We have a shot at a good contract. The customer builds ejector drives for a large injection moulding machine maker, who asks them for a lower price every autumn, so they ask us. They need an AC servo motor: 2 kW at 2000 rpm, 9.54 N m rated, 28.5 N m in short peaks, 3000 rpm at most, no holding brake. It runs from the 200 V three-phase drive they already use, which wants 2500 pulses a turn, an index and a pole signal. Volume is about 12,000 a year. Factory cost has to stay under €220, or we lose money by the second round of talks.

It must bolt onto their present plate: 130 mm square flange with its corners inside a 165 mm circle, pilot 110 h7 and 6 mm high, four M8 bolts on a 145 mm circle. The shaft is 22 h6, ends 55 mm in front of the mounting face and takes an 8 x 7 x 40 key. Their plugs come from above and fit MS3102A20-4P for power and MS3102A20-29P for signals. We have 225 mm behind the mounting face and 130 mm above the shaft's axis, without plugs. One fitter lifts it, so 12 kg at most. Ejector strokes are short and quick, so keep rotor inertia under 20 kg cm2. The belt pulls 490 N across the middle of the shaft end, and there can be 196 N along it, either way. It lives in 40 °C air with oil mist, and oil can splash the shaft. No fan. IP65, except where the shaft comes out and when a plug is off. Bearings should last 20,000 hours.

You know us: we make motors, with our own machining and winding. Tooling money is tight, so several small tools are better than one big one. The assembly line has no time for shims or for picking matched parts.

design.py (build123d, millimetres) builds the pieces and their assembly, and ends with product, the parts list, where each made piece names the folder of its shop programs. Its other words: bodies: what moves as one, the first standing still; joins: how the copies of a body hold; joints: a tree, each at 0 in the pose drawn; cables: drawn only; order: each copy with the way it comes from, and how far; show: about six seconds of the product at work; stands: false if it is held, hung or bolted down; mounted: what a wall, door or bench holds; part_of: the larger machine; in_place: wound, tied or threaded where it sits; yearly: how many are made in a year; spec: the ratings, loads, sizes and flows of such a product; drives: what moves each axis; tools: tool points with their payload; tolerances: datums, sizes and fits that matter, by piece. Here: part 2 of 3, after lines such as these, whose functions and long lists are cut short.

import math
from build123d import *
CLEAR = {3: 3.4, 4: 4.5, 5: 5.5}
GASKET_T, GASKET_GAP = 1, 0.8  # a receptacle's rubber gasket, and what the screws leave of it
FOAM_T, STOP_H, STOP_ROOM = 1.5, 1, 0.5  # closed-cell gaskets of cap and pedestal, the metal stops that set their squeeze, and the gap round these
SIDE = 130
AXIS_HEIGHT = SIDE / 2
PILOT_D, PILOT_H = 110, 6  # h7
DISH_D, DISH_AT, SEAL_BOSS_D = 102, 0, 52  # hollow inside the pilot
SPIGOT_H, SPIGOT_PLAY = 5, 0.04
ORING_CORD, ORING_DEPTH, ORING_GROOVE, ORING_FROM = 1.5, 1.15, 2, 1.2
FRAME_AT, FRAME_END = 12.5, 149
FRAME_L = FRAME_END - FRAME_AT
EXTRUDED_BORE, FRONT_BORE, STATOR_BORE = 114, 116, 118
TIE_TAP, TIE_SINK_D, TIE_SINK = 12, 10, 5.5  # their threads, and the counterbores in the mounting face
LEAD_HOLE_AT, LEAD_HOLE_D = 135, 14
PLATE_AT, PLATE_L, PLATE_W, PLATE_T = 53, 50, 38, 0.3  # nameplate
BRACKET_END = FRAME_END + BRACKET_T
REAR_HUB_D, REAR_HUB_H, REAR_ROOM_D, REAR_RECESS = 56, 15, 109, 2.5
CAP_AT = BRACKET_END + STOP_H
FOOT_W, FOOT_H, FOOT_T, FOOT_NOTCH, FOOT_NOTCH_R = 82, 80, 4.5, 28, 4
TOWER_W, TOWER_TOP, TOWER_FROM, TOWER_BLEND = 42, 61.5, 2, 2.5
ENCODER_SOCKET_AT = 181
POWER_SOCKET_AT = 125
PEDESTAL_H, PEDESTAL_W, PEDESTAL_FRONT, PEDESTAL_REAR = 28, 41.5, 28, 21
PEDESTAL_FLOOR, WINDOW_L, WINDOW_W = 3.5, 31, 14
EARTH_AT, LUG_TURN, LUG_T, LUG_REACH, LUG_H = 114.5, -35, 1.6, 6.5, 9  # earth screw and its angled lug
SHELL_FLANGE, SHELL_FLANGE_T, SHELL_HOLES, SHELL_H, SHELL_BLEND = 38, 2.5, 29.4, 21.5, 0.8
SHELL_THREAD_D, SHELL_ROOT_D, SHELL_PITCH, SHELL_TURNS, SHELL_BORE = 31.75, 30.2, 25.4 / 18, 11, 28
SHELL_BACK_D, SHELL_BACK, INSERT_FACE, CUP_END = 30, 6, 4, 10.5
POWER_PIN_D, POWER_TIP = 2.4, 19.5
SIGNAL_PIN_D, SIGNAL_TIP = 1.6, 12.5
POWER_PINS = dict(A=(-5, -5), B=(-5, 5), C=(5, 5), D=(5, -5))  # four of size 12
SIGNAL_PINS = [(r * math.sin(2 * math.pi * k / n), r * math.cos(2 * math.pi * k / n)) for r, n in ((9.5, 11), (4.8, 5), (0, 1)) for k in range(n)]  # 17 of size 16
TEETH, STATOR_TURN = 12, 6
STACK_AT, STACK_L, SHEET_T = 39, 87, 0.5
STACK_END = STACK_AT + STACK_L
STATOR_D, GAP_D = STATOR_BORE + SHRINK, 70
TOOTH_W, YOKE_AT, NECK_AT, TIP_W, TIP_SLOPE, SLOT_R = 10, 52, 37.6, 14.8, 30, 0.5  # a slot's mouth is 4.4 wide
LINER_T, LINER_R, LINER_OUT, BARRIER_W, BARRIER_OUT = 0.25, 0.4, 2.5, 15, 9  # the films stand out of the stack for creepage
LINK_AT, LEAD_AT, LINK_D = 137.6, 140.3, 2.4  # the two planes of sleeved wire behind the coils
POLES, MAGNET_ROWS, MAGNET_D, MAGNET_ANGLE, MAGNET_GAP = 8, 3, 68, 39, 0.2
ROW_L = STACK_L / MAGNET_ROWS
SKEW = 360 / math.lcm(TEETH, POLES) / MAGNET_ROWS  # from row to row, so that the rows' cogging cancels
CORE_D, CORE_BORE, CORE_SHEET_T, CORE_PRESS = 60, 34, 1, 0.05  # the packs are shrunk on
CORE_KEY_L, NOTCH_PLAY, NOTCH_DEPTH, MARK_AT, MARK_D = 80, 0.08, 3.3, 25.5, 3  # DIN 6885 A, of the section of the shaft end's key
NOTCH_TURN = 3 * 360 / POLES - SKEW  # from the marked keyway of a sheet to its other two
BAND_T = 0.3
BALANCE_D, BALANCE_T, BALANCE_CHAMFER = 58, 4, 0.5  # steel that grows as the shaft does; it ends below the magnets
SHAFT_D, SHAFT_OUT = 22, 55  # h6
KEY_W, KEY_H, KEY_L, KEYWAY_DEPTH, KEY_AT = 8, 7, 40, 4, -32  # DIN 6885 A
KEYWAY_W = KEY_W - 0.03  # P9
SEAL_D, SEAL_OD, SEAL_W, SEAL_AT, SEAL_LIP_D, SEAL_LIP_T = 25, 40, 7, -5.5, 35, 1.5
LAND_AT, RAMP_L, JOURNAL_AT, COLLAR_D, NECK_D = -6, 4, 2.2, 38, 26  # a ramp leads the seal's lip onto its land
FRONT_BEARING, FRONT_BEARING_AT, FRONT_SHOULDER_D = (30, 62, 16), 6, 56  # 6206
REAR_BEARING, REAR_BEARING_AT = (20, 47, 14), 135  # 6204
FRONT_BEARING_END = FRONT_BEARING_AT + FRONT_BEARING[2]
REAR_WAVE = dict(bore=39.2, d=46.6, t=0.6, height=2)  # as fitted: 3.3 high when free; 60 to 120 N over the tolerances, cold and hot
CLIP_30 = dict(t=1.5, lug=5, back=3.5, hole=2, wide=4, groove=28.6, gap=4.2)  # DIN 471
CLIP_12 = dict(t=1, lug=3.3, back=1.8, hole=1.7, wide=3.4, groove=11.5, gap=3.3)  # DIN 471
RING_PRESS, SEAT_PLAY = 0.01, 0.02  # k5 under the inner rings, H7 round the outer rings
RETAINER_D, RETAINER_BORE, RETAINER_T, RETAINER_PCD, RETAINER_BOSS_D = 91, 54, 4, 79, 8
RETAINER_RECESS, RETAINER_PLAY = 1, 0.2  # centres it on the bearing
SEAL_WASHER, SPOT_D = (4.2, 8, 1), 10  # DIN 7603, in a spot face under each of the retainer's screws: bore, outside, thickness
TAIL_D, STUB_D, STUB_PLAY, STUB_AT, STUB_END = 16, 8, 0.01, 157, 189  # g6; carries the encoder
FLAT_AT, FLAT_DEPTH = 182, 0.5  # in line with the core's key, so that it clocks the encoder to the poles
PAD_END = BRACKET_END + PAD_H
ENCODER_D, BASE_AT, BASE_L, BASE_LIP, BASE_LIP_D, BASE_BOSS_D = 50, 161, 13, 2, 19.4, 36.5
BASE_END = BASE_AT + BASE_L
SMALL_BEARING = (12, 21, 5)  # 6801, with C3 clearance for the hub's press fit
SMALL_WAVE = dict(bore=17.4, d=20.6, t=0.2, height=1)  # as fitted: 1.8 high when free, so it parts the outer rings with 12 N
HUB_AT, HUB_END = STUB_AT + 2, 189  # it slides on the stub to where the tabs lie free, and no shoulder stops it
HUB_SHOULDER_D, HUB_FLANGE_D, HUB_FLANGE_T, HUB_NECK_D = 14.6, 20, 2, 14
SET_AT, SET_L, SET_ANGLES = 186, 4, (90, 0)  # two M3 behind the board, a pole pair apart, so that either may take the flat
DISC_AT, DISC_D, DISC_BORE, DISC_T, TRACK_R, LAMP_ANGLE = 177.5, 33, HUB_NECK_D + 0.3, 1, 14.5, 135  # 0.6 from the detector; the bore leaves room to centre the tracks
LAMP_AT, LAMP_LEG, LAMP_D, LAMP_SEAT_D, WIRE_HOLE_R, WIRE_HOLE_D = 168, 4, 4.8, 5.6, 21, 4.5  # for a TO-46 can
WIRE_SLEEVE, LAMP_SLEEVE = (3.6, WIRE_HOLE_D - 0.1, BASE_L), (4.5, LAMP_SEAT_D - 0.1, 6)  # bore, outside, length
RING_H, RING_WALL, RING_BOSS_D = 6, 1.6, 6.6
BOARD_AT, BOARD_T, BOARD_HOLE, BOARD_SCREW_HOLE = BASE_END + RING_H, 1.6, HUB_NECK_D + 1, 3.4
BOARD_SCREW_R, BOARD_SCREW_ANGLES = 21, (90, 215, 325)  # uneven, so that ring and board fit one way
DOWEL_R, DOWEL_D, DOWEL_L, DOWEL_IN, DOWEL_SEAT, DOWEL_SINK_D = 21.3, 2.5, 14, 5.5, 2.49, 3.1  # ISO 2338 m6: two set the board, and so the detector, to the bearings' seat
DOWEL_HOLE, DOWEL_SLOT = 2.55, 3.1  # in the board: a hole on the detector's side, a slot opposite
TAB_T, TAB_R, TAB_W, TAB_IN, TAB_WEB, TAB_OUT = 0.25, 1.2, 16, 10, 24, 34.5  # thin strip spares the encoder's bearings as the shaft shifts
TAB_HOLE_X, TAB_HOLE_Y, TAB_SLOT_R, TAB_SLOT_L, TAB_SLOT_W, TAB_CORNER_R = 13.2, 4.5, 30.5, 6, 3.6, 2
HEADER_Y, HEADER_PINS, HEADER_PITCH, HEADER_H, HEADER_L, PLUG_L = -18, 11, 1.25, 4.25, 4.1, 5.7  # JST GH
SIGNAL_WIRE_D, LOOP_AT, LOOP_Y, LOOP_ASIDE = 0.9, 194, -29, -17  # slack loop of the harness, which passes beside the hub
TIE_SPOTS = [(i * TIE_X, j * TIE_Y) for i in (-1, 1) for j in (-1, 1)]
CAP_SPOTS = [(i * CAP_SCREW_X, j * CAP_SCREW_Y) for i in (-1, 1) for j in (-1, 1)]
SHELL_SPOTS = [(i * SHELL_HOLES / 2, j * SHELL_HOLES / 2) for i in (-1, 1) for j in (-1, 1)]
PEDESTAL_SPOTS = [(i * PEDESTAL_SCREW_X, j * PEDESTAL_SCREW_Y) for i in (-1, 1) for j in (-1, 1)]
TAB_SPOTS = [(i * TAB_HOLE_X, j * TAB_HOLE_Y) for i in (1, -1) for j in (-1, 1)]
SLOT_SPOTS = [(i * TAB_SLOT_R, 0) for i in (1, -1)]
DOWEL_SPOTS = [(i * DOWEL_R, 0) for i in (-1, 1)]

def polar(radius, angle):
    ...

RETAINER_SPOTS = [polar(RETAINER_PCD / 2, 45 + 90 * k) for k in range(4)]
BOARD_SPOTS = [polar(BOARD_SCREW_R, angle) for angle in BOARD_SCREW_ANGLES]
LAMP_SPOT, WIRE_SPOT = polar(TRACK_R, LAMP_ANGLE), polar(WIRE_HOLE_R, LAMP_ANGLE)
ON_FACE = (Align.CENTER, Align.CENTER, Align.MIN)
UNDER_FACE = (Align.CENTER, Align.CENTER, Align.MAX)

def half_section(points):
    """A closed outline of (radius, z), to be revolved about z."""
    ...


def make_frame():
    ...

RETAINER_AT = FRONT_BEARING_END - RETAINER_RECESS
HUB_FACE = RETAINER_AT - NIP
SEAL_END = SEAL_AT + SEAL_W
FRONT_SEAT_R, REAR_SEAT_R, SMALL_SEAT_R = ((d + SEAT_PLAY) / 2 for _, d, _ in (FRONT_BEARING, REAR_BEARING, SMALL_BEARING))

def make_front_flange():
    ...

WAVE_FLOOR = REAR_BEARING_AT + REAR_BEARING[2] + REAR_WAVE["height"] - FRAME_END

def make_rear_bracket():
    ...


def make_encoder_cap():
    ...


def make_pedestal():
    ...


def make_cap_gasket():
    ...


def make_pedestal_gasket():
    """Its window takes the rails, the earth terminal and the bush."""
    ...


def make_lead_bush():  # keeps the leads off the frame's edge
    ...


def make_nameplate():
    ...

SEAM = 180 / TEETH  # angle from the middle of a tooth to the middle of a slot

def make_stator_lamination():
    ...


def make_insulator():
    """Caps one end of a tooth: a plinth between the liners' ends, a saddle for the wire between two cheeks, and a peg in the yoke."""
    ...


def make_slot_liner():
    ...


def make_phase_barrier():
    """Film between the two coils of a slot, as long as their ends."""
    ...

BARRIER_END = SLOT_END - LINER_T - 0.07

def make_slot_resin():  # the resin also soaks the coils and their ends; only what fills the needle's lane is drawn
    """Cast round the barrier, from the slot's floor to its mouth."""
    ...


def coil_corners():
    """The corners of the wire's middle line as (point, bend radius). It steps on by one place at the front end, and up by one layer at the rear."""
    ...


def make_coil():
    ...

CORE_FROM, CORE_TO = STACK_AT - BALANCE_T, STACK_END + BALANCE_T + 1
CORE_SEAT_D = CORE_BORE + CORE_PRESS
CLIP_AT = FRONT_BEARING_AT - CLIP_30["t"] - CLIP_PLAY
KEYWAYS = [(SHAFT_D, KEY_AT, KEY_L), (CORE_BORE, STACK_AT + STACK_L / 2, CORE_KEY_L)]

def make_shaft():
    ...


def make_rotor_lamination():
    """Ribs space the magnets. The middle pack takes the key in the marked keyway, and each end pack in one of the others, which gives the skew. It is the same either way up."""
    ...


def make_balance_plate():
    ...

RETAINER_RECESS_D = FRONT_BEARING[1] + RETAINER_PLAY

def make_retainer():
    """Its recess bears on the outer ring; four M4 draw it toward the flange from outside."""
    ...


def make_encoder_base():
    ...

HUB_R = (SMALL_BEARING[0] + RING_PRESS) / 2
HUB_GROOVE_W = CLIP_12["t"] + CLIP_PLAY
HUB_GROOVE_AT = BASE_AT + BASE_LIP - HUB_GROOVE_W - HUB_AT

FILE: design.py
# The hub's outline from each end to its flange, and its bore; z = 0 is its front end
HUB_AHEAD = [(r, z - HUB_AT) for r, z in [(HUB_R - 0.3, HUB_AT), (HUB_R, HUB_AT + 0.3), (HUB_R, BASE_END), (HUB_SHOULDER_D / 2, BASE_END), (HUB_SHOULDER_D / 2, DISC_AT - HUB_FLANGE_T), (HUB_FLANGE_D / 2, DISC_AT - HUB_FLANGE_T)]]
HUB_BEHIND = [(r, z - HUB_AT) for r, z in [(HUB_NECK_D / 2 - 0.3, HUB_END), (HUB_NECK_D / 2, HUB_END - 0.3), (HUB_NECK_D / 2, DISC_AT), (HUB_FLANGE_D / 2, DISC_AT)]]
HUB_BORE = [(r, z - HUB_AT) for r, z in [(STUB_D / 2 + 0.3, HUB_AT), (STUB_D / 2, HUB_AT + 0.3), (STUB_D / 2, HUB_END)]]


def make_encoder_hub():
    with BuildPart() as hub:
        revolve(half_section([*HUB_AHEAD, *HUB_BEHIND[::-1], *HUB_BORE[::-1]]), Axis.Z)
        with Locations((0, 0, HUB_GROOVE_AT)):
            add(make_ring(CLIP_12["groove"], HUB_FLANGE_D, HUB_GROOVE_W), mode=Mode.SUBTRACT)
        with Locations([Location((0, 0, SET_AT - HUB_AT), (0, 0, angle)) for angle in SET_ANGLES]):
            Cylinder(3 / 2, HUB_NECK_D, rotation=(0, 90, 0), align=ON_FACE, mode=Mode.SUBTRACT)
    return hub.part


def make_dust_ring():
    """Stands between base and board and closes the disc's room. Its die parts at z = 0."""
    with BuildPart() as ring:
        with BuildSketch():
            Circle(ENCODER_D / 2)
        extrude(amount=RING_H, taper=1)
        with BuildSketch(Plane.XY.offset(RING_H)) as room:
            Circle(ENCODER_D / 2 - RING_WALL)
            for angle in BOARD_SCREW_ANGLES:
                with Locations(polar(BOARD_SCREW_R + RING_BOSS_D / 2, angle)):
                    SlotCenterToCenter(RING_BOSS_D, RING_BOSS_D, rotation=angle, mode=Mode.SUBTRACT)
            fillet(room.vertices().filter_by(lambda v: Vector(v.X, v.Y).length > ENCODER_D / 2 - RING_WALL - 0.01 and abs(v.Y) > 1), 0.8)
            with Locations(BOARD_SPOTS):
                Circle(CLEAR[3] / 2 + 0.1)
        extrude(amount=-RING_H, taper=1, mode=Mode.SUBTRACT)
    return ring.part


TAB_RISE = BASE_AT - PAD_END


def make_spring_tab():
    """Stiff against turning; it follows the shaft's growth of 0.1. Its slot trims the angle that the flat gives, by 6 degrees each way."""
    with BuildPart() as tab:
        with BuildSketch(Plane.XZ):
            with BuildLine():
                FilletPolyline((TAB_IN, TAB_RISE - TAB_T / 2), (TAB_WEB, TAB_RISE - TAB_T / 2), (TAB_WEB, TAB_T / 2), (TAB_OUT, TAB_T / 2), radius=TAB_R + TAB_T / 2)
            trace(line_width=TAB_T)
        extrude(amount=TAB_W / 2, both=True)
        fillet(tab.edges().filter_by(Axis.Z).group_by(Axis.X)[0] + tab.edges().filter_by(Axis.Z).group_by(Axis.X)[-1], TAB_CORNER_R)
        with BuildSketch():
            with Locations(TAB_SPOTS[:2]):
                Circle(CLEAR[3] / 2)
            with Locations(SLOT_SPOTS[0]):
                SlotCenterToCenter(TAB_SLOT_L, TAB_SLOT_W, rotation=90)
        extrude(amount=TAB_RISE, mode=Mode.SUBTRACT)
    return tab.part


LAMP_LEGS = [tuple(Vector(LAMP_SPOT) + polar(side * 1.27, LAMP_ANGLE + 90))[:2] for side in (1, -1)]
LAMP_PADS = [tuple(Vector(WIRE_SPOT) + polar(side * 1.27, LAMP_ANGLE + 90))[:2] for side in (1, -1)]


def make_encoder_board():
    with BuildPart() as board:
        with BuildSketch():
            Circle(ENCODER_D / 2)
            Circle(BOARD_HOLE / 2, mode=Mode.SUBTRACT)
            with Locations(BOARD_SPOTS):
                Circle(BOARD_SCREW_HOLE / 2, mode=Mode.SUBTRACT)
            with Locations(DOWEL_SPOTS[0]):
                Circle(DOWEL_HOLE / 2, mode=Mode.SUBTRACT)
            with Locations(DOWEL_SPOTS[1]):
                SlotOverall(DOWEL_SLOT, DOWEL_HOLE, mode=Mode.SUBTRACT)
        extrude(amount=BOARD_T)
    return board.part


# ======== Bought parts


def make_shell():  # the thread is drawn as rings
    """A receptacle's shell: square flange, threaded barrel with its key, and a short barrel behind."""
    root, crest, first = SHELL_ROOT_D / 2, SHELL_THREAD_D / 2, SHELL_H - 1.2 - SHELL_TURNS * SHELL_PITCH
    thread = [(r, first + (k + f) * SHELL_PITCH) for k in range(SHELL_TURNS) for r, f in ((root, 0.1), (crest, 0.42), (crest, 0.58), (root, 0.9))]
    with BuildPart() as shell:
        with BuildSketch():
            RectangleRounded(SHELL_FLANGE, SHELL_FLANGE, 4)
            Circle(SHELL_BORE / 2, mode=Mode.SUBTRACT)
            with Locations(SHELL_SPOTS):
                Circle(3.2 / 2, mode=Mode.SUBTRACT)
        extrude(amount=SHELL_FLANGE_T)
        revolve(half_section([(SHELL_BORE / 2, -SHELL_BACK), (SHELL_BACK_D / 2, -SHELL_BACK), (SHELL_BACK_D / 2, 1), (root, 1), *thread, (root, SHELL_H - 0.3), (root - 0.3, SHELL_H), (SHELL_BORE / 2, SHELL_H)]), Axis.Z)
        fillet(shell.edges().filter_by(GeomType.CIRCLE).filter_by(lambda e: abs(e.radius - root) < 0.01).sort_by(Axis.Z)[0], SHELL_BLEND)
        with Locations((0, -SHELL_BORE / 2, INSERT_FACE)):
            Box(2, 2, SHELL_H - INSERT_FACE - 2, align=ON_FACE)  # polarising key
    return shell.part


def make_insert(pins, d):
    with BuildPart() as insert:
        with BuildSketch(Plane.XY.offset(-SHELL_BACK)):
            Circle(SHELL_BORE / 2)
            with Locations(pins):
                Circle(d / 2, mode=Mode.SUBTRACT)
        extrude(amount=SHELL_BACK + INSERT_FACE)
    return insert.part


def make_contact(d, tip):
    """A pin with a solder cup behind the insert."""
    with BuildPart() as contact:
        with Locations((0, 0, -SHELL_BACK)):
            Cylinder(d / 2, SHELL_BACK + tip, align=ON_FACE)
            Cylinder(0.7 * d, CUP_END - SHELL_BACK, align=UNDER_FACE)
        fillet(contact.edges().group_by(Axis.Z)[-1], 0.45 * d)
    return contact.part


def make_shell_gasket():
    with BuildPart() as gasket:
        with BuildSketch():
            RectangleRounded(SHELL_FLANGE + 1.5, SHELL_FLANGE + 1.5, 2)
            Circle(SHELL_BACK_D / 2 + 0.3, mode=Mode.SUBTRACT)
            with Locations(SHELL_SPOTS):
                Circle(CLEAR[3] / 2, mode=Mode.SUBTRACT)
        extrude(amount=GASKET_T)
    return gasket.part


def make_screw(d, length, head_d, head_h, crown=0, key=0):
    """A screw with a hexagon socket of that key, or else a cross recess; crown rounds the head."""
    with BuildPart() as screw:
        Cylinder(head_d / 2, head_h, align=ON_FACE)
        fillet(screw.edges().group_by(Axis.Z)[-1], crown or 0.1 * d)
        Cylinder(d / 2, length, align=UNDER_FACE)
        chamfer(screw.edges().group_by(Axis.Z)[0], 0.12 * d)
        with BuildSketch(Plane.XY.offset(head_h)):
            if key:
                RegularPolygon(key / 2, 6, major_radius=False)
            else:
                Rectangle(d, 0.22 * d)
                Rectangle(0.22 * d, d)
        extrude(amount=-0.55 * head_h, mode=Mode.SUBTRACT)
    return screw.part


def make_set_screw(d, length):
    with BuildPart() as screw:
        Cylinder(d / 2, length, align=UNDER_FACE)
        chamfer(screw.edges().group_by(Axis.Z)[0], 0.12 * d)
        with BuildSketch():
            RegularPolygon(d / 4, 6, major_radius=False)
        extrude(amount=-d / 2, mode=Mode.SUBTRACT)
    return screw.part


def make_ring(bore, d, height):
    """A washer, or another plain ring such as the code disc or a sleeve."""
    with BuildPart() as ring:
        with BuildSketch():
            Circle(d / 2)
            Circle(bore / 2, mode=Mode.SUBTRACT)
        extrude(amount=height)
    return ring.part


def make_spring_washer(bore, d, height):
    with BuildPart() as washer:
        add(make_ring(bore, d, height))
        with Locations(Location((d / 2, 0, height / 2), (30, 0, 0))):
            Box(d / 2, 0.3, 4 * height, mode=Mode.SUBTRACT)  # the slanting split
    return washer.part


def make_serrated_washer(bore, d, height):
    with BuildPart() as washer:
        add(make_ring(bore, d, height))
        with PolarLocations(d / 2, 11):
            Box(d / 4, 0.3, 4 * height, rotation=(30, 0, 0), mode=Mode.SUBTRACT)
    return washer.part


def make_dowel(d, length):
    with BuildPart() as dowel:
        Cylinder(d / 2, length, align=ON_FACE)
        chamfer(dowel.edges().filter_by(GeomType.CIRCLE), 0.1 * d)
    return dowel.part


def raceway(bore, d, width, play):
    """The inner ring's back, with the groove that the balls run in."""
    land, depth = (bore + 0.32 * (d - bore)) / 2 + play, 0.05 * (d - bore)
    return [(land, 0.25 * width + play), (land - depth, 0.35 * width + play), (land - depth, 0.65 * width - play), (land, 0.75 * width - play)]


def make_inner_ring(bore, d, width):
    race, edge = raceway(bore, d, width, 0), 0.05 * width
    with BuildPart() as ring:
        revolve(half_section([(bore / 2, edge), (bore / 2 + edge, 0), (race[0][0], 0), *race, (race[0][0], width), (bore / 2 + edge, width), (bore / 2, width - edge)]), Axis.Z)
    return ring.part


def make_outer_ring(bore, d, width):  # balls, cage and both shields are one body with it
    race, face, edge = raceway(bore, d, width, 0.02), (d - 0.3 * (d - bore)) / 2, 0.05 * width
    with BuildPart() as ring:
        revolve(half_section([(race[0][0], 0.3), (face, 0.3), (face, 0), (d / 2 - edge, 0), (d / 2, edge), (d / 2, width - edge), (d / 2 - edge, width), (face, width), (face, width - 0.3), (race[0][0], width - 0.3), *race[::-1]]), Axis.Z)
    return ring.part


def make_oil_seal():
    """Its spring side, at the top, is fitted toward the machine's oil."""
    r, room = SEAL_D / 2, (SEAL_OD - SEAL_D) / 2
    case = [(0.93, 0), (1, 0.1), (1, 0.9), (0.93, 1), (0.76, 1), (0.72, 0.95), (0.72, 0.28)]
    lip = [(0.3, 0.28), (0.25, 0.42), (0.3, 0.56), (0.41, 0.62), (0.41, 0.7), (0.3, 0.76), (0.36, 0.8), (0.36, 0.88), (0.3, 0.95), (0.23, 0.95), (0, 0.72), (0.205, 0.28), (0.22, 0)]
    with BuildPart() as seal:
        revolve(half_section([(r + a * room, b * SEAL_W) for a, b in case] + [(r + a * SEAL_W, b * SEAL_W) for a, b in lip]), Axis.Z)
    return seal.part


def make_o_ring(seat):
    with BuildPart() as ring:
        Torus(seat / 2 - ORING_DEPTH + ORING_CORD / 2, ORING_CORD / 2)
    return ring.part


def make_wave_washer(bore, d, t, height):
    wave = (height - t) / 2
    rims = [Edge.make_spline([(*polar(across / 2, a), wave + wave * math.cos(math.radians(3 * a))) for a in range(0, 360, 10)], periodic=True) for across in (bore, d)]
    with BuildPart() as washer:
        extrude(Face.make_surface_from_curves(*rims), amount=t, dir=(0, 0, 1))
    return washer.part


def make_circlip(t, lug, back, hole, wide, groove, gap):
    inner, across = groove / 2, (gap + wide) / 2
    with BuildPart() as clip:
        with BuildSketch() as flat:
            with Locations((0, 0.2 * back)):
                Circle(inner + 0.8 * back)
            with Locations((-across, -0.6 * inner), (across, -0.6 * inner)):
                Rectangle(wide, inner + lug, align=(Align.CENTER, Align.MAX))
            Circle(inner + lug, mode=Mode.INTERSECT)
            Circle(inner, mode=Mode.SUBTRACT)
            Rectangle(gap, inner + 2 * lug, align=(Align.CENTER, Align.MAX), mode=Mode.SUBTRACT)
            fillet(flat.vertices(), 0.15 * back)
            down = math.sqrt((inner + lug - hole) ** 2 - across**2)
            with Locations((-across, -down), (across, -down)):
                Circle(hole / 2, mode=Mode.SUBTRACT)
        extrude(amount=t)
    return clip.part


def make_key(length):
    with BuildPart() as key:
        with BuildSketch():
            SlotOverall(length, KEY_W)
        extrude(amount=KEY_H)
        chamfer(key.edges().group_by(Axis.Z)[0] + key.edges().group_by(Axis.Z)[-1], 0.3)
    return key.part


def make_magnet():
    with BuildPart() as magnet:
        with BuildSketch(Plane.XZ) as section:
            with Locations((CORE_D / 2, MAGNET_GAP / 2)):
                Rectangle((MAGNET_D - CORE_D) / 2, ROW_L - MAGNET_GAP, align=(Align.MIN, Align.MIN))
            chamfer(section.vertices().group_by(Axis.X)[-1], 0.3)
        revolve(section.sketch.rotate(Axis.Z, -MAGNET_ANGLE / 2), Axis.Z, MAGNET_ANGLE)
    return magnet.part


def make_earth_lug():
    """A tube terminal whose barrel is bent up square to its palm."""
    with BuildPart() as lug:
        with BuildSketch():
            Circle(4)
            with Locations((LUG_REACH / 2, 0)):
                Rectangle(LUG_REACH, 4)
            Circle(4.3 / 2, mode=Mode.SUBTRACT)
        extrude(amount=LUG_T)
        with Locations((LUG_REACH, 0, 0)):
            Cylinder(2.1, LUG_H, align=ON_FACE)
    return lug.part


def make_lamp():
    """An encoder's point-source LED in a TO-46 can with a collimating lens, its leads cut short; z = 0 is the top of its flange."""
    with BuildPart() as lamp:
        Cylinder(2.35, 5, align=ON_FACE)
        with Locations((0, 0, 5)):
            Cylinder(2, 1, align=ON_FACE)
        fillet(lamp.edges().group_by(Axis.Z)[-1], 0.9)
        Cylinder(2.7, 0.3, align=UNDER_FACE)
        with Locations((0, 1.27, 0), (0, -1.27, 0)):
            Cylinder(0.22, LAMP_LEG, align=UNDER_FACE)
    return lamp.part


HEADER_W = (HEADER_PINS - 1) * HEADER_PITCH + 4.5


def make_header():
    """The board's side-entry socket; its mouth faces -y."""
    with BuildPart() as header:
        Box(HEADER_W, HEADER_L, HEADER_H, align=ON_FACE)
        with Locations((0, -1, 0.6)):
            Box(HEADER_W - 2, HEADER_L, 3, align=ON_FACE, mode=Mode.SUBTRACT)
    return header.part


def make_plug():
    with BuildPart() as plug:
        with Locations((0, HEADER_L / 2 - 1, 0.6)):
            Box(HEADER_W - 2, PLUG_L, 3, align=(Align.CENTER, Align.MAX, Align.MIN))
        with Locations((0, -HEADER_L / 2 - 0.2, 3.6)):
            Box(6, 2, 1, align=(Align.CENTER, Align.MAX, Align.MIN))  # latch
    return plug.part


# ======== Places

MOTOR = Pos(0, 0, AXIS_HEIGHT) * Location(Plane.YZ)  # turns a piece's z onto the shaft's axis, and its y upward
FLIP = Rot(180, 0, 0)
SHEETS, ROW_SHEETS = round(STACK_L / SHEET_T), round(ROW_L / CORE_SHEET_T)
MAGNET_SPOTS = [(row, (row - 1) * SKEW + k * 360 / POLES) for row in range(MAGNET_ROWS) for k in range(POLES)]
SQUEEZE, FOAM_SQUEEZE = Pos(0, 0, -(GASKET_GAP + GASKET_T) / 2), Pos(0, 0, -(STOP_H + FOAM_T) / 2)  # a gasket under the face that presses it


def on_axis(station, x=0, y=0):
    return MOTOR * Pos(x, y, station)


TOOTH_ANGLES = [90 + STATOR_TURN + k * 360 / TEETH for k in range(TEETH)]
TOOTH_PLACES = [on_axis(STACK_AT) * Rot(0, 0, angle) for angle in TOOTH_ANGLES]
SLOT_PLACES = [place * Rot(0, 0, SEAM) for place in TOOTH_PLACES]
FAR_END = Pos(0, 0, STACK_L)
PACKS = [on_axis(STACK_AT + row * ROW_L) * Rot(0, 0, (1 - row) * NOTCH_TURN) for row in range(MAGNET_ROWS)]
KEY_PLACES = [Pos(at, 0, AXIS_HEIGHT + d / 2 - KEYWAY_DEPTH) for d, at, _ in KEYWAYS]
IN_SLOT = Pos(BARRIER_END - BARRIER_W / 2, LINER_T / 2, STACK_L / 2) * Rot(90, 0, 0)
PEDESTAL = Pos(POWER_SOCKET_AT, 0, SIDE + STOP_H)
POWER_SOCKET = PEDESTAL * Pos(0, 0, PEDESTAL_H + GASKET_GAP)
ENCODER_SOCKET = Pos(ENCODER_SOCKET_AT, 0, AXIS_HEIGHT + TOWER_TOP + GASKET_GAP)
HEADER = on_axis(BOARD_AT + BOARD_T, 0, HEADER_Y)
SMALL_BEARINGS = [on_axis(BASE_AT + BASE_LIP + k * (SMALL_BEARING[2] + SMALL_WAVE["height"])) for k in (0, 1)]
SET_SCREWS = [on_axis(SET_AT) * Rot(0, 0, angle) * Pos(tip + SET_L, 0, 0) * Rot(0, 90, 0) for angle, tip in zip(SET_ANGLES, (STUB_D / 2 - FLAT_DEPTH, (STUB_D - STUB_PLAY) / 2))]
GROOVE_MIDDLE = ORING_FROM + ORING_GROOVE / 2
LOCK_5, LOCK_4, LOCK_3, SERRATED_4, WASHER_3 = (5.1, 9.2, 1.2), (4.1, 7.6, 0.9), (3.1, 6.2, 0.8), (4.3, 8, 0.5), (3.2, 7, 0.5)  # washers: bore, outside, thickness
EARTH = Pos(EARTH_AT, 0, SIDE + SERRATED_4[2]) * Rot(0, 0, LUG_TURN)

if __name__ == "__main__":
    stator_lamination, rotor_lamination, resin = make_stator_lamination(), make_rotor_lamination(), make_slot_resin()
    insulator, coil, liner, barrier = make_insulator(), make_coil(), make_slot_liner(), make_phase_barrier()
    balance_plate, magnet, tab = make_balance_plate(), make_magnet(), make_spring_tab()
    small_inner, small_outer = make_inner_ring(*SMALL_BEARING), make_outer_ring(*SMALL_BEARING)
    shell, shell_gasket, power_pin, signal_pin = make_shell(), make_shell_gasket(), make_contact(POWER_PIN_D, POWER_TIP), make_contact(SIGNAL_PIN_D, SIGNAL_TIP)
    m3x6, m3x10, m3x12 = (make_screw(3, length, 5.6, 2.4, crown=1.5) for length in (6, 10, 12))
    m4x10, m4x25, set_screw = make_screw(4, 10, 7, 4, key=3), make_screw(4, 25, 7, 4, key=3), make_set_screw(3, SET_L)
    seal_washer, cap_washer, dowel = make_ring(*SEAL_WASHER), make_spring_washer(*LOCK_3), make_dowel(DOWEL_D, DOWEL_L)
    m5x16, lock_washer, tab_washer = make_screw(5, 16, 8.5, 5, key=4), make_spring_washer(*LOCK_5), make_ring(*WASHER_3)
    assembly = Compound(children=[
        on_axis(FRAME_AT) * make_frame(),  # Frame-1
        on_axis(0) * make_front_flange(),  # Front flange-1
        on_axis(FRAME_END) * make_rear_bracket(),  # Rear bracket-1
        on_axis(FRAME_AT + GROOVE_MIDDLE) * make_o_ring(FRONT_BORE),  # Front O-ring-1
        on_axis(FRAME_END - GROOVE_MIDDLE) * make_o_ring(STATOR_BORE),  # Rear O-ring-1
        *[on_axis(BRACKET_END, x, y) * lock_washer for x, y in TIE_SPOTS],  # Bracket washer
        *[on_axis(BRACKET_END + LOCK_5[2], x, y) * m5x16 for x, y in TIE_SPOTS],  # Bracket screw
        *[on_axis(TIE_SINK, x, y) * FLIP * m5x16 for x, y in TIE_SPOTS],  # Flange screw, thread lock
        Pos(PLATE_AT, 0, SIDE) * make_nameplate(),  # Nameplate-1
        *[TOOTH_PLACES[0] * Pos(0, 0, k * SHEET_T) * stator_lamination for k in range(SHEETS)],  # Stator lamination
        *[place * Pos(0, 0, -LINER_OUT) * liner for place in SLOT_PLACES],  # Slot liner
        *[place * IN_SLOT * barrier for place in SLOT_PLACES],  # Phase barrier
        *[place * end * insulator for place in TOOTH_PLACES for end in (FLIP, FAR_END)],  # Tooth insulator
        *[place * coil for place in TOOTH_PLACES],  # Stator coil
        *[place * resin for place in SLOT_PLACES],  # Winding resin
        on_axis(0) * make_shaft(),  # Shaft-1
        KEY_PLACES[0] * make_key(KEY_L),  # Key-1
        KEY_PLACES[1] * make_key(CORE_KEY_L),  # Core key-1
        *[on_axis(station) * balance_plate for station in (CORE_FROM, STACK_END)],  # Balance plate
        *[place * Pos(0, 0, k * CORE_SHEET_T) * rotor_lamination for place in PACKS for k in range(ROW_SHEETS)],  # Rotor lamination
        *[on_axis(STACK_AT + row * ROW_L) * Rot(0, 0, angle) * magnet for row, angle in MAGNET_SPOTS],  # Rotor magnet
        on_axis(STACK_AT) * make_ring(MAGNET_D, MAGNET_D + 2 * BAND_T, STACK_L),  # Rotor band-1
        on_axis(FRONT_BEARING_AT) * make_inner_ring(*FRONT_BEARING),  # Front bearing inner ring-1
        on_axis(FRONT_BEARING_AT) * make_outer_ring(*FRONT_BEARING),  # Front bearing outer ring-1
        on_axis(FRONT_BEARING_AT - CLIP_30["t"]) * make_circlip(**CLIP_30),  # Shaft circlip-1
        on_axis(RETAINER_AT) * make_retainer(),  # Bearing retainer-1
        *[on_axis(DISH_AT, x, y) * seal_washer for x, y in RETAINER_SPOTS],  # Sealing washer
        *[on_axis(DISH_AT, x, y) * FLIP * m4x25 for x, y in RETAINER_SPOTS],  # Retainer screw, thread lock
        on_axis(SEAL_END) * FLIP * make_oil_seal(),  # Oil seal-1
        on_axis(REAR_BEARING_AT) * make_inner_ring(*REAR_BEARING),  # Rear bearing inner ring-1
        on_axis(REAR_BEARING_AT) * make_outer_ring(*REAR_BEARING),  # Rear bearing outer ring-1
        on_axis(REAR_BEARING_AT + REAR_BEARING[2]) * make_wave_washer(**REAR_WAVE),  # Wave washer-1
        Pos(LEAD_HOLE_AT, 0, SIDE) * make_lead_bush(),  # Lead bush-1
        Pos(EARTH_AT, 0, SIDE) * make_serrated_washer(*SERRATED_4),  # Serrated washer-1
        EARTH * make_earth_lug(),  # Earth terminal-1
        EARTH * Pos(0, 0, LUG_T) * make_spring_washer(*LOCK_4),  # Earth washer-1
        EARTH * Pos(0, 0, LUG_T + LOCK_4[2]) * make_screw(4, 8, 7, 4, key=3),  # Earth screw-1
        PEDESTAL * FOAM_SQUEEZE * make_pedestal_gasket(),  # Pedestal gasket-1
        PEDESTAL * make_pedestal(),  # Pedestal-1
        *[PEDESTAL * Pos(x, y, PEDESTAL_FLOOR) * m4x10 for x, y in PEDESTAL_SPOTS],  # Pedestal screw, thread lock
        *[place * SQUEEZE * shell_gasket for place in (POWER_SOCKET, ENCODER_SOCKET)],  # Receptacle gasket
        POWER_SOCKET * shell,  # Power receptacle-1
        POWER_SOCKET * make_insert(list(POWER_PINS.values()), POWER_PIN_D),  # Power insert-1
        *[POWER_SOCKET * Pos(x, y) * power_pin for x, y in POWER_PINS.values()],  # Power pin
        ENCODER_SOCKET * shell,  # Encoder receptacle-1
        ENCODER_SOCKET * make_insert(SIGNAL_PINS, SIGNAL_PIN_D),  # Signal insert-1
        *[ENCODER_SOCKET * Pos(x, y) * signal_pin for x, y in SIGNAL_PINS],  # Signal pin
        *[place * Pos(x, y, SHELL_FLANGE_T) * m3x10 for place in (POWER_SOCKET, ENCODER_SOCKET) for x, y in SHELL_SPOTS],  # Receptacle screw, thread lock
        on_axis(BASE_AT) * make_encoder_base(),  # Encoder base-1
        *[place * small_inner for place in SMALL_BEARINGS],  # Encoder bearing inner ring
        *[place * small_outer for place in SMALL_BEARINGS],  # Encoder bearing outer ring
        SMALL_BEARINGS[0] * Pos(0, 0, SMALL_BEARING[2]) * make_wave_washer(**SMALL_WAVE),  # Encoder wave washer-1
        on_axis(HUB_AT) * make_encoder_hub(),  # Encoder hub-1
        on_axis(BASE_AT + BASE_LIP - CLIP_12["t"]) * make_circlip(**CLIP_12),  # Hub circlip-1
        on_axis(DISC_AT) * make_ring(DISC_BORE, DISC_D, DISC_T),  # Code disc-1
        *[place * set_screw for place in SET_SCREWS],  # Hub screw, thread lock
        on_axis(LAMP_AT, *LAMP_SPOT) * Rot(0, 0, LAMP_ANGLE) * make_lamp(),  # Emitter LED-1
        on_axis(BASE_AT, *WIRE_SPOT) * make_ring(*WIRE_SLEEVE),  # Wire sleeve-1
        on_axis(BASE_AT, *LAMP_SPOT) * make_ring(*LAMP_SLEEVE),  # Lamp sleeve-1
        *[on_axis(BASE_END - DOWEL_IN, x, y) * dowel for x, y in DOWEL_SPOTS],  # Board dowel
        on_axis(BASE_END) * make_dust_ring(),  # Dust ring-1
        on_axis(BOARD_AT) * make_encoder_board(),  # Encoder board-1
        HEADER * make_header(),  # Harness socket-1
        HEADER * make_plug(),  # Harness plug-1
        *[on_axis(BOARD_AT + BOARD_T, x, y) * m3x12 for x, y in BOARD_SPOTS],  # Board screw, thread lock
        *[on_axis(PAD_END) * Rot(0, 0, angle) * tab for angle in (0, 180)],  # Spring tab
        *[on_axis(BASE_AT - TAB_T, x, y) * FLIP * m3x6 for x, y in TAB_SPOTS],  # Tab screw, thread lock
        *[on_axis(PAD_END + TAB_T, x, y) * tab_washer for x, y in SLOT_SPOTS],  # Tab washer
        *[on_axis(PAD_END + TAB_T + WASHER_3[2], x, y) * m3x6 for x, y in SLOT_SPOTS],  # Tab screw, thread lock
        on_axis(CAP_AT) * FOAM_SQUEEZE * make_cap_gasket(),  # Cap gasket-1
        on_axis(CAP_AT) * make_encoder_cap(),  # Encoder cap-1
        *[on_axis(CAP_AT + FOOT_T, x, y) * cap_washer for x, y in CAP_SPOTS],  # Cap washer
        *[on_axis(CAP_AT + FOOT_T + LOCK_3[2], x, y) * m3x12 for x, y in CAP_SPOTS],  # Cap screw, thread lock
    ])

# ======== Wiring


def stop(place, point, way=None):
    """A point of a cable on the fixed body, given in the coordinates of a place, with its direction if that is set."""
    spot = (place * Pos(*point)).position
    heading = [[round(v, 3) for v in ((place * Pos(*way)).position - place.position).normalized()]] if way else []
    return ["stator", [round(v, 2) for v in spot], *heading]


def coil_lead(tooth, end):
    """Radius and angle of a coil's first (0) or last (-1) lead."""
    x, y, _ = coil_corners()[end][0]
    return math.hypot(x, y), TOOTH_ANGLES[tooth % TEETH] + math.degrees(math.atan2(y, x))


def link(tooth):
    """From a coil's last lead in a spiral to the first lead of the next coil of its phase."""
    (r0, a0), (r1, a1) = coil_lead(tooth, -1), coil_lead(tooth + 3, 0)
    return [stop(MOTOR, (*polar(r0 + (r1 - r0) * k / 6, a0 + (a1 - a0) % 360 * k / 6), LINK_AT)) for k in range(7)]


def star_link(tooth):
    """From one phase's last lead to the next one's, passing inside the lead between them."""
    r, angle = coil_lead(tooth, -1)
    return [stop(MOTOR, (*polar(r - 3 * math.sin(math.pi * k / 6), angle + k * 360 / TEETH / 3), LEAD_AT)) for k in range(7)]


# The power leads lie coiled in the pedestal's well, so that the receptacle can be lifted out to solder them and to reach the screws
SLACK = dict(A=[(8.5, 2.5, 4), (6, 9, 11.5), (-2.5, 14.5, 11.5), (-12.5, 3.5, 7.5), (-8.5, -4, 10.5)],
             B=[(10.5, -4.5, 3.5), (9, -10.5, 13), (-3.5, -14.5, 15.5), (-9.5, -10, 9), (-8, 0, 8)],
             C=[(4.5, -4, 9), (-2, -11, 15.5), (-13, -7, 17), (-12.5, 3.5, 11.5), (-0.5, 5.5, 9.5)],
             D=[(-8.5, 3.5, 19), (-7.5, 11, 19), (-3, 14.5, 18), (10, 7.5, 9.5), (8, -1, 10)])


def to_pin(pin):
    return [*[stop(PEDESTAL, point) for point in SLACK[pin]], stop(POWER_SOCKET, (*POWER_PINS[pin], -CUP_END), (0, 0, 1))]


def outer_phase(tooth, side, pin):
    """From a phase's first lead round behind the coils, up through the bush and the pedestal to its pin."""
    return [stop(MOTOR, (*polar(*coil_lead(tooth, 0)), LEAD_AT)), stop(MOTOR, (side * 30, 39, LEAD_AT)), stop(MOTOR, (side * 13, 47.5, LEAD_AT), (-side, 0.3, 0)), stop(MOTOR, (side * 2.8, AXIS_HEIGHT - 5, LEAD_HOLE_AT + 2.5), (0, 1, -0.3)), *to_pin(pin)]


def signal_wire(k):
    """From the plug in a loop behind the board, round the hub, and up the tower to its pin."""
    x, middle = (k - (HEADER_PINS - 1) / 2) * HEADER_PITCH, BOARD_AT + BOARD_T + HEADER_H / 2
    pin = sorted(SIGNAL_PINS[:HEADER_PINS], key=lambda spot: spot[1])[k]
    loop = (LOOP_AT - middle) / 2
    return [stop(HEADER, (x, HEADER_L / 2 - 1 - PLUG_L, HEADER_H / 2), (0, -1, 0)), stop(MOTOR, (x, LOOP_Y, middle + loop), (0, 0, 1)), stop(MOTOR, (x, LOOP_Y + loop, LOOP_AT), (0, 1, 0)), stop(MOTOR, (x + LOOP_ASIDE, 0, LOOP_AT), (0, 1, 0)), stop(MOTOR, (x, ENCODER_D / 2, LOOP_AT - 2), (0, 1, -0.3)), stop(ENCODER_SOCKET, (*pin, -CUP_END), (0, 0, 1))]


def lamp_wire(leg, pad):
    """From the lamp round under the base and through it to the board."""
    turn, middle = (WIRE_HOLE_R - TRACK_R) / 2, [(a + b) / 2 for a, b in zip(leg, pad)]
    return [stop(MOTOR, (*leg, LAMP_AT - LAMP_LEG), (0, 0, -1)), stop(MOTOR, (*leg, BASE_AT), (0, 0, -1)), stop(MOTOR, (*middle, BASE_AT - turn), (*polar(1, LAMP_ANGLE), 0)), stop(MOTOR, (*pad, BASE_AT), (0, 0, 1)), stop(MOTOR, (*pad, BOARD_AT), (0, 0, 1))]


PHASES = {"red": -2, "white": 2, "black": 0}  # U, V and W: the colour of each, and the tooth that it starts on

# Supply, from a drive in its own cabinet, which also holds the fuses, the stop circuit and the overload guard:
#   power: three phases to 200 V, 12.3 A rated and 39 A for seconds; pins A, B, C of the power receptacle (size 12, 23 A), 2 mm2 leads
#          to the first coil of U, V and W, three links in each phase, two links for the star; pin D to the earth screw in the frame
#   5 V:   0.15 A at most; two pins of the encoder receptacle, harness and plug to the board, which feeds detector, controller, line driver and lamp
#   back:  A, B, Z and the serial pole signal as four RS-422 pairs, and the shield, in the same harness
# Leads and links are crimped to the coils and laced down before the resin; at the pins they are soldered
CABLES = [
    {"d": LINK_D, "finish": "red plastic", "through": outer_phase(PHASES["red"], 1, "A")},
    {"d": LINK_D, "finish": "white plastic", "through": outer_phase(PHASES["white"], -1, "B")},
    {"d": LINK_D, "finish": "black plastic", "through": [stop(MOTOR, (*polar(*coil_lead(PHASES["black"], 0)), LINK_AT), (0, 1, -0.4)), stop(MOTOR, (0, AXIS_HEIGHT, LEAD_HOLE_AT - 2), (0, 1, -0.7)), *to_pin("C")]},
    {"d": LINK_D, "finish": "green plastic", "through": [stop(EARTH, (LUG_REACH, 0, LUG_H), (0, 0, 1)), *to_pin("D")]},
    *[{"d": LINK_D, "finish": f"{colour} plastic", "through": link(first + 3 * k)} for colour, first in PHASES.items() for k in range(3)],
    *[{"d": LINK_D, "finish": "yellow plastic", "through": star_link(tooth)} for tooth in (7, 9)],
    *[{"d": SIGNAL_WIRE_D, "finish": f"{colour} plastic", "through": signal_wire(k)} for k, colour in enumerate("red black blue blue green green yellow yellow white white grey".split())],
    *[{"d": SIGNAL_WIRE_D, "finish": f"{colour} plastic", "through": lamp_wire(leg, pad)} for colour, leg, pad in zip(("black", "red"), LAMP_LEGS, LAMP_PADS)],
]

# ======== Product

AHEAD, BEHIND, ABOVE, BELOW = [-1, 0, 0], [1, 0, 0], [0, 0, 1], [0, 0, -1]
BLACK = "#38383a paint"
POWER_UNIT, SIGNAL_UNIT = "box receptacle MS3102A20-4P, 4 pins, 500 V 23 A", "box receptacle MS3102A20-29P, 17 pins, 13 A"
SMALL_BEARING_UNIT = "ball bearing 6801-2Z/C3, 12 x 21 x 5"
PLUG_UNIT = "connector JST GH, 11 ways, 50 V 1 A, side-entry socket with keyed and latched plug"


def copies(name, count, first=1):
    return [f"{name}-{first + k}" for k in range(count)]


def put(names, way, travel):
    return {"put": [names] if isinstance(names, str) else names, "from": way, "travel": travel}


def made(folder, material, finish, **more):
    return {"folder": folder, "material": material, "finish": finish, **more}


def bought(name, material, finish, grams, **more):
    return {"bought": name, "material": material, "finish": finish, "grams": grams, **more}


def fit(d, z, size):
    return {"at": [d / 2, 0, z], "size": size}


def level(r, z, place):
    """A face square to the axis, held so closely to the piece's seat."""
    return {"at": [0, -r, z], "place": place}


def drawing(face, register, *fits):
    """A piece's tolerances: it seats on that face and is centred by that register."""
    return {"general": "ISO 2768-mK", "datums": [face, register["at"]], "features": [register, *fits]}


def off_drawn(drawn, under, over):
    """ISO 286 limits, from the size that the feature is drawn at."""
    return [round(under - drawn, 3), round(over - drawn, 3)]


K5, P9 = off_drawn(RING_PRESS, 0.002, 0.011), off_drawn(KEYWAY_W - KEY_W, -0.051, -0.015)
STACK, CORE = copies("Stator lamination", SHEETS), copies("Rotor lamination", MAGNET_ROWS * ROW_SHEETS)
PACK_SHEETS = [CORE[row * ROW_SHEETS : (row + 1) * ROW_SHEETS] for row in range(MAGNET_ROWS)]
INSULATORS, LINERS, BARRIERS, COILS = copies("Tooth insulator", 2 * TEETH), copies("Slot liner", TEETH), copies("Phase barrier", TEETH), copies("Stator coil", TEETH)
RESIN, HUB_SCREWS = copies("Winding resin", TEETH), copies("Hub screw, thread lock", 2)
MAGNETS = copies("Rotor magnet", POLES * MAGNET_ROWS)
FRONT_RINGS, REAR_RINGS = ([f"{name} bearing {ring} ring-1" for ring in ("inner", "outer")] for name in ("Front", "Rear"))
SMALL_RINGS = [[f"Encoder bearing {ring} ring-{k}" for ring in ("inner", "outer")] for k in (1, 2)]

product = {
    "name": "AC servo motor, 2 kW, 130 mm flange",
    "yearly": 12000,
    "part_of": "injection moulding machine",
    "stands": False,
    "mounted": ["Front flange-1"],
    "pieces": {
        "Frame": made("frame", "aluminium 6063-T6", BLACK),
        "Front flange": made("front_flange", "aluminium A380", BLACK),
        "Rear bracket": made("rear_bracket", "aluminium A380", BLACK),
        "Encoder cap": made("encoder_cap", "aluminium A380", "#454547 paint"),
        "Pedestal": made("pedestal", "aluminium A380", "#454547 paint"),
        "Nameplate": made("nameplate", "aluminium 1050-H14", "aluminium"),
        "Cap gasket": made("cap_gasket", "foam", "black rubber"),  # closed-cell EPDM, as is the next
        "Pedestal gasket": made("pedestal_gasket", "foam", "black rubber"),
        "Lead bush": made("lead_bush", "PBT-GF30 V0", "black plastic"),
        "Stator lamination": made("stator_lamination", "electrical steel M400-50A", "steel"),
        "Tooth insulator": made("tooth_insulator", "PBT-GF30 V0", "#e8e2d0 plastic"),
        "Slot liner": made("slot_liner", "PET", "white plastic", flexible=True),
        "Phase barrier": made("phase_barrier", "PET", "white plastic", flexible=True),
        "Stator coil": made("stator_coil", "copper", "copper", flexible=True),  # 4 m of soft wire, bought enamelled: flexible as it is wound, until the resin sets it
        "Shaft": made("shaft", "steel C45", "bright steel"),
        "Rotor lamination": made("rotor_lamination", "steel DC01", "steel"),
        "Balance plate": made("balance_plate", "mild steel S235", "steel"),
        "Bearing retainer": made("bearing_retainer", "steel C45", "zinc steel"),
        "Encoder base": made("encoder_base", "aluminium 6061-T6", "aluminium"),
        "Encoder hub": made("encoder_hub", "stainless steel 303", "stainless steel"),
        "Dust ring": made("dust_ring", "PBT-GF30 V0", "black plastic"),
        "Spring tab": made("spring_tab", "stainless spring steel 301", "stainless steel", flexible=True),
        "Encoder board": made("encoder_board", "FR4", "green"),
        "Winding resin": bought("epoxy potting resin, mineral-filled, class H", "epoxy", "#3b2a1c plastic", 9),
        "Rotor magnet": bought("arc magnet 68 x 60 x 28.8, 39 degrees, neodymium N42SH", "neodymium", "nickel", 18.8),
        "Rotor band": bought("glass banding tape 0.3, epoxy-impregnated, class H", "glass fibre", "#c9b47c plastic", 11),
        "Front bearing inner ring": bought("ball bearing 6206-2Z, 30 x 62 x 16", "bearing steel", "bright steel", 65),
        "Front bearing outer ring": bought("ball bearing 6206-2Z, 30 x 62 x 16", "bearing steel", "bright steel", 135),
        "Rear bearing inner ring": {"bought": "BEARING 6204"},  # shielded and greased for life
        "Rear bearing outer ring": {"bought": "BEARING 6204"},
        "Encoder bearing inner ring": bought(SMALL_BEARING_UNIT, "bearing steel", "bright steel", 2),
        "Encoder bearing outer ring": bought(SMALL_BEARING_UNIT, "bearing steel", "bright steel", 4),
        "Oil seal": bought("rotary shaft seal 25 x 40 x 7, type A, nbr", "rubber", "black rubber", 11.8),
        "Front O-ring": {"bought": "ORING 113x1.5", "material": "rubber NBR"},
        "Rear O-ring": {"bought": "ORING 115x1.5", "material": "rubber NBR"},
        "Wave washer": bought("wave spring washer for bearing 6204, 46.6 x 39.2 x 0.6, free height 3.3, 90 N at 2.2", "spring steel", "bright steel", 2.3, flexible=True),
        "Encoder wave washer": bought("wave spring washer for bearing 6801, 20.6 x 17.4 x 0.2, free height 1.8, 12 N at 1", "spring steel", "bright steel", 0.2, flexible=True),
        "Shaft circlip": bought("shaft circlip DIN 471 30 x 1.5, groove 28.6 x 1.6", "spring steel", "blackened spring steel", 3.2, flexible=True),
        "Hub circlip": bought("shaft circlip DIN 471 12 x 1, groove 11.5 x 1.1", "spring steel", "blackened spring steel", 0.5, flexible=True),
        "Key": bought("parallel key DIN6885 A 8 x 7 x 40, steel C45", "steel C45", "bright steel", 16.8),
        "Core key": bought("parallel key DIN6885 A 8 x 7 x 80, steel C45", "steel C45", "bright steel", 34.3),
        "Code disc": bought("optical encoder disc 33 x 14.3 x 1, chrome on glass, 1250 lines, index and 8-pole tracks", "glass", "clear", 1.7),
        "Emitter LED": bought("collimated encoder LED, point source in an insulated TO-46 can with lens, 850 nm, 1.5 V 20 mA", "glass and nickel-plated steel", "nickel", 0.4),
        "Wire sleeve": bought("insulating sleeve, bore 3.6, silicone rubber, 13 long", "silicone", "white plastic", 0.1),
        "Lamp sleeve": bought("insulating sleeve, bore 4.5, silicone rubber, 6 long", "silicone", "white plastic", 0.1),
        "Harness socket": bought(PLUG_UNIT, "PA9T", "#e8e2d0 plastic", 0.4),
        "Harness plug": bought(PLUG_UNIT, "PBT", "white plastic", 0.3),
        "Power receptacle": bought(POWER_UNIT, "aluminium", "#55565a paint", 14),
        "Power insert": bought(POWER_UNIT, "diallyl phthalate", "black plastic", 10),
        "Power pin": bought(POWER_UNIT, "brass, silver-plated", "silver", 1.3),
        "Encoder receptacle": bought(SIGNAL_UNIT, "aluminium", "#55565a paint", 14),
        "Signal insert": bought(SIGNAL_UNIT, "diallyl phthalate", "black plastic", 10),
        "Signal pin": bought(SIGNAL_UNIT, "brass, silver-plated", "silver", 0.6),
        "Receptacle gasket": bought("flange gasket for MS3102 shell size 20, 1 mm", "rubber NBR", "black rubber", 1),
        "Earth terminal": bought("bare ring terminal 2.5 mm2, M4, angled 90 degrees", "copper, tinned", "tin", 1.2),
        "Earth washer": bought("spring lock washer M4, DIN 127 B, 4.1 x 7.6 x 0.9", "zinc steel", "zinc steel", 0.2),
        "Serrated washer": bought("serrated lock washer M4, DIN 6798 A, 4.3 x 8 x 0.5", "zinc steel", "zinc steel", 0.1),  # bites the frame, whose joint face is bare
        "Board dowel": {"bought": "ISO2338 2.5x14"},
        "Earth screw": {"bought": "ISO4762 M4x8"},
        "Flange screw, thread lock": {"bought": "ISO4762 M5x16", "finish": "steel"},
        "Bracket screw": {"bought": "ISO4762 M5x16", "finish": "steel"},
        "Bracket washer": bought("spring lock washer M5, DIN 127 B, 5.1 x 9.2 x 1.2", "zinc steel", "steel", 0.4),
        "Retainer screw, thread lock": {"bought": "ISO4762 M4x25", "finish": "steel"},
        "Sealing washer": bought("flat sealing ring DIN 7603 4 x 8 x 1, aluminium, for M4", "aluminium", "aluminium", 0.1),
        "Pedestal screw, thread lock": {"bought": "ISO4762 M4x10"},
        "Hub screw, thread lock": {"bought": "ISO4026 M3x4"},
        "Receptacle screw, thread lock": {"bought": "ISO7045 M3x10", "finish": "blackened steel"},
        "Cap screw, thread lock": {"bought": "ISO7045 M3x12", "finish": "blackened steel"},
        "Cap washer": bought("spring lock washer M3, DIN 127 B, 3.1 x 6.2 x 0.8", "zinc steel", "blackened steel", 0.1),
        "Board screw, thread lock": {"bought": "ISO7045 M3x12"},
        "Tab screw, thread lock": {"bought": "ISO7045 M3x6"},
        "Tab washer": {"bought": "ISO7089 M3"},
    },
    "bodies": {
        "stator": ["Frame-1"],
        "rotor": ["Shaft-1", "Key-1", "Core key-1", *copies("Balance plate", 2), *CORE, *MAGNETS, "Rotor band-1", FRONT_RINGS[0], REAR_RINGS[0], "Shaft circlip-1",
                  "Encoder hub-1", *HUB_SCREWS, "Hub circlip-1", "Code disc-1", *[rings[0] for rings in SMALL_RINGS]],
    },
    "joins": [
        *[[sheet, "Frame-1", "press"] for sheet in STACK],  # the frame is heated and shrunk on, not pressed
        *[[a, b, "glue"] for a, b in zip(STACK, STACK[1:])],  # by their bonding coat
        *[[name, STACK[-(k % 2)], "glue"] for k, name in enumerate(INSULATORS)],  # this and the next four are the winding's resin
        *[[name, STACK[SHEETS // 2], "glue"] for name in LINERS],
        *[[a, b, "glue"] for a, b in zip(BARRIERS, LINERS)],
        *[[a, b, "glue"] for a, b in zip(RESIN, BARRIERS)],
        *[[COILS[k // 2], name, "glue"] for k, name in enumerate(INSULATORS)],
        *[[name, "Shaft-1", "press"] for name in (*copies("Balance plate", 2), *CORE, FRONT_RINGS[0], REAR_RINGS[0], "Key-1", "Core key-1")],
        *[[a, b, "glue"] for pack in PACK_SHEETS for a, b in zip(pack, pack[1:])],  # by their bonding coat
        *[[name, CORE[row * ROW_SHEETS + ROW_SHEETS // 2], "glue"] for name, (row, _) in zip(MAGNETS, MAGNET_SPOTS)],  # each is glued to all the sheets of its row
        *[[name, "Rotor band-1", "glue"] for name in MAGNETS],
        ["Oil seal-1", "Front flange-1", "press"],  # drawn as fitted: when free, its case is 0.2 larger and its lip 1 smaller
        ["Nameplate-1", "Frame-1", "glue"],
        *[[inner, "Encoder hub-1", "press"] for inner, _ in SMALL_RINGS],
        *[[outer, "Encoder base-1", "glue"] for _, outer in SMALL_RINGS],
        ["Code disc-1", "Encoder hub-1", "glue"],
        *[[name, "Encoder base-1", "press"] for name in copies("Board dowel", 2)],
        ["Emitter LED-1", "Encoder base-1", "glue"],
        ["Wire sleeve-1", "Encoder base-1", "glue"],
        ["Lamp sleeve-1", "Encoder base-1", "glue"],
        ["Harness socket-1", "Encoder board-1", "solder"],
    ],
    "joints": [{"name": "shaft", "type": "hinge", "on": "stator", "moves": "rotor", "at": [0, 0, AXIS_HEIGHT], "axis": [1, 0, 0]}],
    "drives": [{"joint": "shaft", "by": ["Stator coil-1", "Rotor magnet-1"], "rated": 9.54, "peak": 28.5, "speed": 3000 * 6, "brake": False}],
    "tools": [{"on": "Shaft-1", "at": [-SHAFT_OUT / 2, 0, AXIS_HEIGHT], "payload_kg": 50}],
    "cables": CABLES,
    "tolerances": {
        "Frame": drawing([0, AXIS_HEIGHT - 2, FRAME_L], fit(STATOR_BORE, FRAME_L / 2, "H7"), fit(FRONT_BORE, SPIGOT_H, "H7"), level(AXIS_HEIGHT - 2, 0, 0.05),
                         *[{"at": [x, y, z], "d": 5, "position": 0.2} for x, y in TIE_SPOTS for z in (TIE_TAP / 2, FRAME_L - TIE_TAP / 2)]),
        "Front flange": drawing([0, AXIS_HEIGHT - 2, FRAME_AT], fit(FRONT_BORE - SPIGOT_PLAY, FRAME_AT + SPIGOT_H - 1, "js7"), fit(PILOT_D, -PILOT_H / 2, "h7"),
                                fit(2 * FRONT_SEAT_R, FRONT_BEARING_AT + 8, off_drawn(SEAT_PLAY, 0, 0.03)), fit(SEAL_OD, SEAL_AT + SEAL_W / 2, "H8"),
                                level(FRONT_SEAT_R - 1.5, FRONT_BEARING_AT, 0.025), level(FRONT_SEAT_R + 2, HUB_FACE, 0.025), level(AXIS_HEIGHT - 1.5, 0, 0.1)),
        "Bearing retainer": drawing([0, RETAINER_PCD / 2, 0], fit(RETAINER_RECESS_D, 0.7 * RETAINER_RECESS, "JS10"), level(RETAINER_BORE / 2 + 2, RETAINER_RECESS, 0.03)),
        "Rear bracket": drawing([0, AXIS_HEIGHT - 2, 0], fit(STATOR_BORE - SPIGOT_PLAY, 1 - SPIGOT_H, "js7"), fit(2 * REAR_SEAT_R, -REAR_HUB_H / 2, off_drawn(SEAT_PLAY, 0, 0.025)),
                                level(REAR_SEAT_R - 2, WAVE_FLOOR, 0.05)),
        "Shaft": drawing([COLLAR_D / 2 - 1, 0, FRONT_BEARING_END], fit(FRONT_BEARING[0] + RING_PRESS, FRONT_BEARING_AT + 8, K5), fit(REAR_BEARING[0] + RING_PRESS, REAR_BEARING_AT + 7, K5),
                         fit(SHAFT_D, KEY_AT, "h6"), fit(CORE_SEAT_D, STACK_AT + STACK_L / 2, "js5"), {**fit(STUB_D - STUB_PLAY, BASE_END, off_drawn(-STUB_PLAY, -0.014, -0.005)), "position": 0.015},
                         level(NECK_D / 2 - 1, REAR_BEARING_AT, 0.05), level(FRONT_BEARING[0] / 2 - 0.3, CLIP_AT, 0.05),
                         *[{"at": [0, d / 2 - KEYWAY_DEPTH / 2, at - length / 2], "size": P9} for d, at, length in KEYWAYS]),
        "Stator lamination": drawing([YOKE_AT, 0, 0], fit(STATOR_D, SHEET_T / 2, [-0.015, 0.015]), fit(GAP_D, SHEET_T / 2, "JS8")),  # both sheets come from ground carbide dies
        "Rotor lamination": drawing([CORE_D / 2 - 2, 0, 0], fit(CORE_BORE, CORE_SHEET_T / 2, "JS8")),
        "Balance plate": drawing([BALANCE_D / 2 - 2, 0, 0], fit(CORE_BORE, BALANCE_T / 2, "JS7")),
        "Encoder hub": drawing([0, HUB_SHOULDER_D / 2 - 0.5, BASE_END - HUB_AT], fit(2 * HUB_R, BASE_END - HUB_AT - 3, off_drawn(RING_PRESS, 0.001, 0.012)),
                               {**fit(STUB_D, BASE_END - HUB_AT, "H7"), "position": 0.02}, level(HUB_FLANGE_D / 2 - 1, DISC_AT - HUB_AT, 0.05), level(HUB_R - 0.1, HUB_GROOVE_AT, 0.05)),
        "Encoder base": drawing([0, -BOARD_SCREW_R, BASE_L], fit(2 * SMALL_SEAT_R, BASE_L / 2, off_drawn(SEAT_PLAY, 0.007, 0.028)), level(SMALL_SEAT_R - 0.5, BASE_LIP, 0.05),
                                *[{"at": [x, y, BASE_L - 3], "d": DOWEL_SEAT, "size": [-0.004, 0.006], "position": 0.06} for x, y in DOWEL_SPOTS]),
    },
    # Tightening in N m: M5 5, M4 2.5, M3 0.8; in the hub 0.5, on the board 0.25, on the receptacles 0.3
    "order": [
        {"group": "stator", "steps": [
            *[put(sheet, BEHIND, 2) for sheet in STACK],  # they stack under the die, and are baked to one pack
            put(LINERS, BEHIND, 95), put(INSULATORS[::2], AHEAD, 10), put(INSULATORS[1::2], BEHIND, 10),
            {"put": COILS, "in_place": "wound"}, put(BARRIERS, BEHIND, 115),  # by a needle that works from the bore, through the mouths and lanes
            {"put": RESIN, "in_place": "poured"}]},  # once the coils are linked and tested: under vacuum, round a mandrel in the bore, and cured at 150 C
        *[{"group": f"pack {row + 1}", "steps": [put(sheet, BEHIND, 2) for sheet in pack]} for row, pack in enumerate(PACK_SHEETS)],  # stacked under the die, and baked
        {"group": "flange", "steps": [put("Front flange-1", AHEAD, 30), put("Front O-ring-1", BEHIND, 15)]},
        {"group": "rotor", "steps": [
            put("Shaft-1", BEHIND, 30), put("Balance plate-1", BEHIND, 165), put("Core key-1", ABOVE, 15),
            *[put(f"@pack {row + 1}", BEHIND, 160) for row in range(MAGNET_ROWS)], put("Balance plate-2", BEHIND, 70),  # packs and plates go on at 250 C
            *[put(name, [0, *polar(1, angle)], 10) for name, (_, angle) in zip(MAGNETS, MAGNET_SPOTS)],
            {"put": ["Rotor band-1"], "in_place": "wound"},  # then cured, magnetised and balanced
            put(REAR_RINGS, BEHIND, 60), put("Bearing retainer-1", AHEAD, 90), put(FRONT_RINGS, AHEAD, 90), put("Shaft circlip-1", AHEAD, 70),
            put("@flange", AHEAD, 90),  # drive end down, so that the retainer lies centred on the bearing; two guide studs in its threads lead it until the first screws are in
            put(copies("Sealing washer", 4), AHEAD, 10), put(copies("Retainer screw, thread lock", 4), AHEAD, 35)]},
        {"group": "bracket", "steps": [put("Rear bracket-1", BEHIND, 30), put("Rear O-ring-1", AHEAD, 20), put("Wave washer-1", AHEAD, 25)]},
        {"group": "board", "steps": [put("Encoder board-1", BEHIND, 10), put("Harness socket-1", BEHIND, 10)]},
        {"group": "spindle", "steps": [  # the bearings are pressed on by their inner rings
            put("Encoder hub-1", BEHIND, 25), put(SMALL_RINGS[1], AHEAD, 20), put("Encoder wave washer-1", AHEAD, 15), put(SMALL_RINGS[0], AHEAD, 15), put("Hub circlip-1", AHEAD, 10)]},
        {"group": "encoder", "steps": [
            put("Encoder base-1", BEHIND, 20), put(copies("Board dowel", 2), BEHIND, 10), put("Emitter LED-1", AHEAD, 15), put(["Lamp sleeve-1", "Wire sleeve-1"], AHEAD, 15), put("@spindle", BEHIND, 25),
            put("Code disc-1", BEHIND, 15),  # index toward the first set screw; its tracks are centred within 0.005 under a microscope while the hub turns, then the glue is cured by light
            put("Dust ring-1", BEHIND, 20), put("@board", BEHIND, 15), put(copies("Board screw, thread lock", 3), BEHIND, 20),
            put(copies("Spring tab", 2), AHEAD, 10), put(copies("Tab screw, thread lock", 4), AHEAD, 15)]},
